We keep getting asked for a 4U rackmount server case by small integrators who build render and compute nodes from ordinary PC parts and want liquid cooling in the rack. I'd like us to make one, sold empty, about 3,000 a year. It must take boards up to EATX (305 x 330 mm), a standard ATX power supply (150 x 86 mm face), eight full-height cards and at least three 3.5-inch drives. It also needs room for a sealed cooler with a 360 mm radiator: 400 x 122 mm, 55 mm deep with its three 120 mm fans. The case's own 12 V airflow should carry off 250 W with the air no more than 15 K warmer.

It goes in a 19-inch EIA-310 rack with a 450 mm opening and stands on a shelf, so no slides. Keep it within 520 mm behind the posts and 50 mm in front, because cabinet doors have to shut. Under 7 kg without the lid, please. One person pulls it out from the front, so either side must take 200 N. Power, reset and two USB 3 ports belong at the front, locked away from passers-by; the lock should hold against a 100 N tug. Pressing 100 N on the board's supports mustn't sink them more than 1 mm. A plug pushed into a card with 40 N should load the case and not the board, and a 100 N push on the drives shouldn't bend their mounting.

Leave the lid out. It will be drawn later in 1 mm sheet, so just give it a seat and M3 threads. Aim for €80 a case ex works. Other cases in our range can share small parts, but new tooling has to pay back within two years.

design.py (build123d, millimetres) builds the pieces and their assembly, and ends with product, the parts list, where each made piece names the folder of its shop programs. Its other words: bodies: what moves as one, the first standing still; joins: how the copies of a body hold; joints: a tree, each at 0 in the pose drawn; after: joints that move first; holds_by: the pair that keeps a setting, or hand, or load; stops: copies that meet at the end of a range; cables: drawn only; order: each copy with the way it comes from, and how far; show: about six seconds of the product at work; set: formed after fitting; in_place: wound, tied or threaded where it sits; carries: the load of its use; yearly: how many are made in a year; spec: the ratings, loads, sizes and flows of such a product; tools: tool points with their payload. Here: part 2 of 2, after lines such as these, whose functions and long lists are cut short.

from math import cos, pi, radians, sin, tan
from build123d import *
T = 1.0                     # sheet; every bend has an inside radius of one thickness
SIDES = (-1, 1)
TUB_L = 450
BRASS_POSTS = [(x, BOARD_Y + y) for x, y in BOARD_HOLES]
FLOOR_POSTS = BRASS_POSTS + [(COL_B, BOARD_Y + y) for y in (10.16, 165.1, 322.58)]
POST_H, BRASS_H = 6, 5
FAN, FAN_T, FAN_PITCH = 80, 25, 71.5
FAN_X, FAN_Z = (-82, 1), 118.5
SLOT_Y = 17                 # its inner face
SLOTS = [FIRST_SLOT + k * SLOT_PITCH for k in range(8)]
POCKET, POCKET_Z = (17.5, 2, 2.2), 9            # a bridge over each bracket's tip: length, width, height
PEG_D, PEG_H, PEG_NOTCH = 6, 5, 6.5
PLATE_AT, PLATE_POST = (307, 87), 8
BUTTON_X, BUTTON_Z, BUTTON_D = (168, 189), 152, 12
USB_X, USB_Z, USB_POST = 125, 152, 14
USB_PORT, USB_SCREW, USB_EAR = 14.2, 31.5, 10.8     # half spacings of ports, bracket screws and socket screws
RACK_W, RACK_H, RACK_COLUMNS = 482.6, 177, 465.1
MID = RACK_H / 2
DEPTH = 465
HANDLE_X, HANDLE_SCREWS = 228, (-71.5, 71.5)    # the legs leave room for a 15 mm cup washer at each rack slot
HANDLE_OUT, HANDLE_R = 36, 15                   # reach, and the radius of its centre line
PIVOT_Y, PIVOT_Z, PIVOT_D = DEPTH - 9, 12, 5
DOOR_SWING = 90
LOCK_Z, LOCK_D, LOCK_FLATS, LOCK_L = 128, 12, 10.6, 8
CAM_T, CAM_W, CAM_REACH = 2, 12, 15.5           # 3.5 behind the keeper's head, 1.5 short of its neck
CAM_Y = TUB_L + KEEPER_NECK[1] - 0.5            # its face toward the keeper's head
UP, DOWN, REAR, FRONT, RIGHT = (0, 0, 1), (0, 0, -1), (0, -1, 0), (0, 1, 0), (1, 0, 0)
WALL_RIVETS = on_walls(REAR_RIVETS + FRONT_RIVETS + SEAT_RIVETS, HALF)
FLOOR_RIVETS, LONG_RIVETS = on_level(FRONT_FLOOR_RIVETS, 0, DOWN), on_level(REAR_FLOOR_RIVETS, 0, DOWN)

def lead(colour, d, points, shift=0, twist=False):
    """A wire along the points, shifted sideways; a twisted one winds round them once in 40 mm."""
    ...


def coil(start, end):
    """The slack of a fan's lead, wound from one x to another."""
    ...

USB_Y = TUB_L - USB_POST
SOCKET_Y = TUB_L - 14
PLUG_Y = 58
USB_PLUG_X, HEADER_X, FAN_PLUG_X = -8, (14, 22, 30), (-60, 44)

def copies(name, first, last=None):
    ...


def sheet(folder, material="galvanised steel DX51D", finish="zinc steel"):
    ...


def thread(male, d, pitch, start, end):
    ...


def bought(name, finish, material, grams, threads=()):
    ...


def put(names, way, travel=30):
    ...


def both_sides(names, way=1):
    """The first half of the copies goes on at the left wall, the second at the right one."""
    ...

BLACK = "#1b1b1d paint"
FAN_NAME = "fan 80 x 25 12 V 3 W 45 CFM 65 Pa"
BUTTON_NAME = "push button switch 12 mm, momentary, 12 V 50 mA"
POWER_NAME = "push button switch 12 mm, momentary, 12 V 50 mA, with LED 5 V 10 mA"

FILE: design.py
LOCK_NAME = "cam lock 12 mm, quarter turn, with two keys"

USB_ROUTES = [[(USB_X + s * USB_PORT, USB_Y - 14, USB_Z), (USB_X + s * USB_PORT, 412, 142), (108 + s * 12, 402, 95), (90 + s * 7, 386, 25), (78 + s * 5, 331, 5), (71 + s * 5, 286, 4),
               (59 + s * 4, 236, 9), (43 + s * 2, 172, 15 + s * 2), (36, 127, 12 + s * 2), (8 + s * 5, 82, 5), (USB_PLUG_X + s * 5, PLUG_Y, 4.5)] for s in SIDES]
RESET_ROUTE = [(BUTTON_X[0], SOCKET_Y - 8, BUTTON_Z), (166, 416, 140), (152, 402, 95), (124, 382, 20), (117, 333, 4), (112, 286, 4), (86, 220, 8), (54, 168, 17), (41, 125, 16), (20, 84, 8), (HEADER_X[0], PLUG_Y, 2.2)]
POWER_ROUTE = [(BUTTON_X[1], SOCKET_Y - 8, BUTTON_Z), (186, 416, 140), (178, 402, 95), (158, 382, 20), (141, 333, 4), (116, 284, 4), (92, 220, 5), (62, 166, 12), (44, 124, 12), (30, 84, 6)]
FAN_ROUTES = [[(FAN_X[0] + 30, 4, FAN_Z - FAN / 2), (-52, 20, 66), *coil(-46, FAN_PLUG_X[0]), (FAN_PLUG_X[0], 70, 8), (FAN_PLUG_X[0], PLUG_Y, 3.5)],
              [(FAN_X[1] + 30, 4, FAN_Z - FAN / 2), (34, 22, 66), *coil(44, 58), (54, 76, 10), (FAN_PLUG_X[1], 68, 4), (FAN_PLUG_X[1], PLUG_Y, 3.5)]]

product = {
    "name": "4U rackmount server chassis",
    "yearly": 3000,
    "pieces": {
        "Tub": sheet("tub"),
        "Rear panel": sheet("rear_panel"),
        "Supply plate": sheet("supply_plate"),
        "Slot frame": sheet("slot_frame"),
        "Slot cover": sheet("slot_cover"),
        "Seat": sheet("seat"),
        "Card bar": sheet("card_bar"),
        "Drive bar": sheet("drive_bar"),
        "Side plate": sheet("side_plate"),
        "USB bracket": sheet("usb_bracket"),
        "Front frame": sheet("front_frame", "steel DC01", BLACK),
        "Bezel": sheet("bezel", "steel DC01", BLACK),
        "Door": sheet("door", "steel DC01", BLACK),
        "Ear": sheet("ear", "steel DC01", BLACK),
        "Cam": sheet("cam", "mild steel S235"),
        "Handle": {"folder": "handle", "material": "aluminium 6061-T4", "finish": BLACK},
        "Keeper": {"folder": "keeper", "material": "free-cutting steel 11SMnPb30", "finish": "zinc steel"},
        "Pivot": bought("shoulder rivet 5 mm, tail 3.3", "zinc steel", "steel", 1.1) | {"set": True},
        "Wave washer": {"bought": "DIN137 M5"},
        "Rivet": bought("blind rivet ISO 15980 3x6, countersunk", "zinc steel", "steel", 0.3) | {"set": True},
        "Long rivet": bought("blind rivet ISO 15980 3x8, countersunk", "zinc steel", "steel", 0.4) | {"set": True},
        "Rail nut": {"bought": "CLINCH M4"},
        "Ear nut": {"bought": "CLINCH M4", "finish": "blackened steel"},
        "Lid nut": {"bought": "CLINCH M3"},
        "Floor post": {"bought": f"STANDOFF M3x{POST_H}"},
        "Brass standoff": bought("hexagon standoff M3x5, male-female", "brass", "brass", 1, thread(True, 3, 0.5, 0, -4) + thread(False, 3, 0.5, BRASS_H, 1)),
        "Plate post": {"bought": f"STANDOFF M3x{PLATE_POST}"},
        "USB post": {"bought": f"STANDOFF M3x{USB_POST}", "finish": "blackened steel"},
        "Peg": bought("round standoff M3x5, male-female", "zinc steel", "steel", 1, thread(True, 3, 0.5, 0, -4) + thread(False, 3, 0.5, PEG_H, 1)),
        "Screw": {"bought": "ISO7045 M3x5"},
        "Cam washer": bought("washer ISO 7093 M3", "zinc steel", "steel", 0.3),
        "Cam screw": bought("pan head screw M3x6, cross recess, locking patch", "zinc steel", "steel", 0.7, thread(True, 3, 0.5, 0, -6)),
        "Flat screw": bought("countersunk screw M3x5, small head, cross recess, locking patch", "zinc steel", "steel", 0.3, thread(True, 3, 0.5, -0.9, -5)),
        "Ear screw": bought("undercut countersunk screw M4x8, head 7.5, cross recess", "blackened steel", "steel", 0.9, thread(True, 4, 0.7, -1.75, -8)),
        "Fan screw": bought("self-tapping fan screw 5x12, countersunk", "zinc steel", "steel", 1.4, thread(True, 5, -1.6, -0.8, -12)),
        "Fan frame": bought(FAN_NAME, "black plastic", "PBT", 50),
        "Fan rotor": bought(FAN_NAME, "black plastic", "PBT", 25),
        "Fan guard": bought("wire finger guard 80 mm", "chrome", "steel", 16),
        "Keeper washer": bought("washer ISO 7093 M4", "zinc steel", "steel", 0.8),
        "Keeper screw": {"bought": "ISO7045 M4x8"},
        "Button": bought(BUTTON_NAME, "chrome", "brass", 7, thread(True, 12, 0.75, 0, -14)),
        "Button cap": bought(BUTTON_NAME, "chrome", "brass", 1),
        "Power button": bought(POWER_NAME, "chrome", "brass", 7, thread(True, 12, 0.75, 0, -14)),
        "Power cap": bought(POWER_NAME, "clear", "PC", 0.5),
        "Panel nut": bought("panel nut M12x0.75", "chrome", "brass", 1.5, thread(False, 12, 0.75, 0, 2.5)),
        "Reset socket": bought("push-on switch connector, 2 poles", "white plastic", "PA66", 1),
        "Power socket": bought("push-on switch connector, 4 poles", "#1673b8 plastic", "PA66", 1),
        "USB socket": bought("USB 3.0 type A panel socket 5 V 0.9 A, with flat cable", "black plastic", "PVC", 20),
        "USB screw": {"bought": "TAPPING 2.2x8"},
        "Lock body": bought(LOCK_NAME, "chrome", "zinc", 6, thread(True, 12, 0.75, 0, -LOCK_L)),
        "Lock plug": bought(LOCK_NAME, "chrome", "zinc", 4, thread(False, 3, 0.5, CAM_Y - DEPTH - CAM_T, CAM_Y - DEPTH - CAM_T + 6)),
        "USB plug": bought("USB 3.0 header plug, 19 pins", "black plastic", "PVC", 5),
        "Header plug": bought("header plug 2.54 mm, 2 pins", "black plastic", "PA66", 0.3),
        "Fan plug": bought("fan plug 2.54 mm, 12 V", "white plastic", "PA66", 0.5),
        "Cable tie": bought("twist tie", "#a9761e plastic", "PVC", 0.3),
    },
    "bodies": {
        "case": ["Tub-1"],
        "door": ["Door-1", "Lock body-1", "Panel nut-3"],
        "plug": ["Lock plug-1", "Cam-1", "Cam washer-1", "Cam screw-1"],
        "left rotor": ["Fan rotor-1"], "right rotor": ["Fan rotor-2"],
        "reset cap": ["Button cap-1"], "power cap": ["Power cap-1"],
    },
    # Nuts and posts are clinched: the sheet flows into an undercut of the shank, which is drawn plain
    "joins": [[name, "Tub-1", "press"] for name in copies("Rail nut", 8) + copies("Lid nut", 4) + copies("Floor post", len(FLOOR_POSTS)) + copies("Plate post", 4)]
    + [[name, "Front frame-1", "press"] for name in copies("Ear nut", 8) + copies("USB post", 2)]
    + [[name, "Bezel-1", "stake"] for name in copies("Pivot", 2)]
    + [["Reset socket-1", "Button-1", "press"], ["Power socket-1", "Power button-1", "press"]],   # their sprung contacts grip the buttons' pins
    "joints": [
        {"name": "door", "type": "hinge", "on": "case", "moves": "door", "at": [0, PIVOT_Y, PIVOT_Z], "axis": [-1, 0, 0], "range": [0, DOOR_SWING],
         "after": {"lock": 90}, "holds_by": ["Cam-1", "Keeper-1"]},
        {"name": "lock", "type": "hinge", "on": "door", "moves": "plug", "at": [0, DEPTH, LOCK_Z], "axis": [0, -1, 0], "range": [0, 90], "holds_by": ["Lock plug-1", "Lock body-1"]},
        {"name": "left fan", "type": "hinge", "on": "case", "moves": "left rotor", "at": [FAN_X[0], T, FAN_Z], "axis": [0, 1, 0]},
        {"name": "right fan", "type": "hinge", "on": "case", "moves": "right rotor", "at": [FAN_X[1], T, FAN_Z], "axis": [0, 1, 0]},
        {"name": "reset", "type": "slide", "on": "case", "moves": "reset cap", "at": [BUTTON_X[0], TUB_L, BUTTON_Z], "axis": [0, -1, 0], "range": [0, 1.5]},
        {"name": "power", "type": "slide", "on": "case", "moves": "power cap", "at": [BUTTON_X[1], TUB_L, BUTTON_Z], "axis": [0, -1, 0], "range": [0, 1.5]},
    ],
    "stops": [{"joint": "door", "at": angle, "between": ["Door-1", "Front frame-1"]} for angle in (0, DOOR_SWING)],

    # The leads end in plugs for the builder's board, which closes their circuits. A flat USB cable is drawn as three strands
    "cables": [lead("black", 3, route, shift) for route in USB_ROUTES for shift in (-2.8, 0, 2.8)]
    + [lead(colour, 1.5, RESET_ROUTE, shift, True) for colour, shift in (("red", -0.9), ("black", 0.9))]
    + [lead(colour, 1.3, POWER_ROUTE + [(x, PLUG_Y, 2.2)], shift) for colour, x, shift in (("red", HEADER_X[1], -2), ("white", HEADER_X[1], -0.7), ("green", HEADER_X[2], 0.7), ("black", HEADER_X[2], 2))]
    + [lead(colour, 1.3, route, shift) for route in FAN_ROUTES for colour, shift in (("red", -0.7), ("black", 0.7))],

    "order": [
        {"put": ["Tub-1"]},
        put(copies("Floor post", len(FLOOR_POSTS)), DOWN),
        put(copies("Plate post", 4), (-1, 0, 0)),
        *both_sides(copies("Rail nut", 8), -1),
        *both_sides(copies("Lid nut", 4), -1),
        {"group": "rear", "steps": [
            {"put": ["Rear panel-1"]},
            put("Supply plate-1", FRONT), put("Slot frame-1", FRONT), put(copies("Flat screw", 4) + copies("Screw", 21, 23), REAR),
            put("Fan frame-1, Fan rotor-1", FRONT, 40), put("Fan frame-2, Fan rotor-2", FRONT, 40), put(copies("Fan screw", 8), REAR),
            put(copies("Fan guard", 2), FRONT), put(copies("Fan screw", 9, 16), FRONT)]},
        put("@rear", REAR, 50),
        {"group": "front", "steps": [
            {"put": ["Front frame-1"]},
            *both_sides(copies("Ear nut", 8), -1), put(copies("USB post", 2), FRONT),
            put("Button-1, Button cap-1", FRONT), put("Power button-1, Power cap-1", FRONT), put(copies("Panel nut", 2), REAR),
            put("Reset socket-1, Power socket-1", REAR),
            put("Keeper-1", FRONT), put("Keeper washer-1", REAR), put("Keeper screw-1", REAR),
            {"group": "usb", "steps": [{"put": ["USB bracket-1"]}, put(copies("USB socket", 2), FRONT), put(copies("USB screw", 4), REAR)]},
            put("@usb", REAR), put(copies("Screw", 19, 20), REAR)]},
        put("@front", FRONT, 50),
        *both_sides(copies("Seat", 4), -1),
        *both_sides(copies("Rivet", len(WALL_RIVETS))),
        put(copies("Rivet", len(WALL_RIVETS) + 1, len(WALL_RIVETS + FLOOR_RIVETS)) + copies("Long rivet", 3), DOWN),
        {"group": "door", "steps": [
            {"put": ["Door-1"]},
            put("Lock body-1, Lock plug-1", FRONT), put("Panel nut-3", REAR), put("Cam-1", REAR), put("Cam washer-1", REAR), put("Cam screw-1", REAR)]},
        {"group": "bezel", "steps": [
            {"put": ["Bezel-1"]},
            *both_sides(copies("Wave washer", 2), -1), put("@door", REAR, 40), *both_sides(copies("Pivot", 2), -1)]},
        put("@bezel", FRONT, 40),       # with the lock open
        *[step for k, s in enumerate(SIDES) for step in (
            {"group": f"ear {k + 1}", "steps": [{"put": [f"Ear-{k + 1}"]}, put(f"Handle-{k + 1}", FRONT), put(copies("Ear screw", 9 + 2 * k, 10 + 2 * k), REAR)]},
            put(f"@ear {k + 1}", (s, 0, 0)))],
        *both_sides(copies("Ear screw", 8)),
        {"put": copies("Slot cover", 8), "path": [[0, 0, 10], [0, 6, 0], [0, 0, 170]]},
        put(copies("Screw", 8), UP, 60),
        put(copies("Brass standoff", len(BRASS_POSTS)), UP),
        put("Side plate-1", RIGHT), put(copies("Screw", 15, 18), RIGHT),
        put(["USB plug-1", *copies("Header plug", 3), *copies("Fan plug", 2)], UP, 180),     # the plugs come on their cables
        {"put": ["Cable tie-1"], "in_place": "tied"},
        put(copies("Peg", 4), UP),
        put("Card bar-1, Drive bar-1", UP, 50),
        put(copies("Screw", 9, 14), UP),
    ],
    "show": [
        {"move": {"lock": 90}, "seconds": 0.6},
        {"move": {"door": DOOR_SWING}, "seconds": 1.2},
        {"move": {"power": 1.5}, "seconds": 0.3},
        {"move": {"power": 0}, "seconds": 0.3},
        {"light": True, "seconds": 0.3},
        {"move": {"left fan": 1080, "right fan": 1080, "door": 0}, "seconds": 1.5, "steady": True},
        {"move": {"left fan": 1440, "right fan": 1440, "lock": 0}, "seconds": 0.5, "steady": True},
        {"move": {"left fan": 2520, "right fan": 2520}, "seconds": 1.5, "steady": True},
    ],
    "carries": [{"on": copies("Brass standoff", len(BRASS_POSTS)), "newtons": 100}, {"on": ["Drive bar-1"], "newtons": 20}],     # with the floor on a shelf
    "spec": {
        "size": [RACK_W, DEPTH + HANDLE_OUT, RACK_H], "grams": 6200, "volts": 12, "watts": 6,     # the mass is without the lid
        "mates": [["Ear-1", "rack 19 4U"], ["Slot cover-1", "PCIe bracket"], ["Fan frame-1", "fan 80"], ["Rear panel-1", "fan 80 seat"],
                  ["Front frame-1", "fan 120 seat"]],    # an ATX supply, board and I/O shield and the drives mate with it too
        "swap": {"pull": [0, 1, 0], "grip": "Handle-1", "tools": True},
        "air": {"in": [0, 1, 0], "watts": 250, "rise": 15},     # with the lid on and both fans running
        "loads": [{"on": "Handle-1", "newtons": 200, "way": [0, 1, 0], "at": [-HANDLE_X, DEPTH + HANDLE_OUT, MID]},
                  {"on": "Slot frame-1", "newtons": 40, "way": [0, 1, 0], "at": [SLOTS[-1], SLOT_Y, POCKET_Z]}],     # a plug, pushed into a card
    },
}
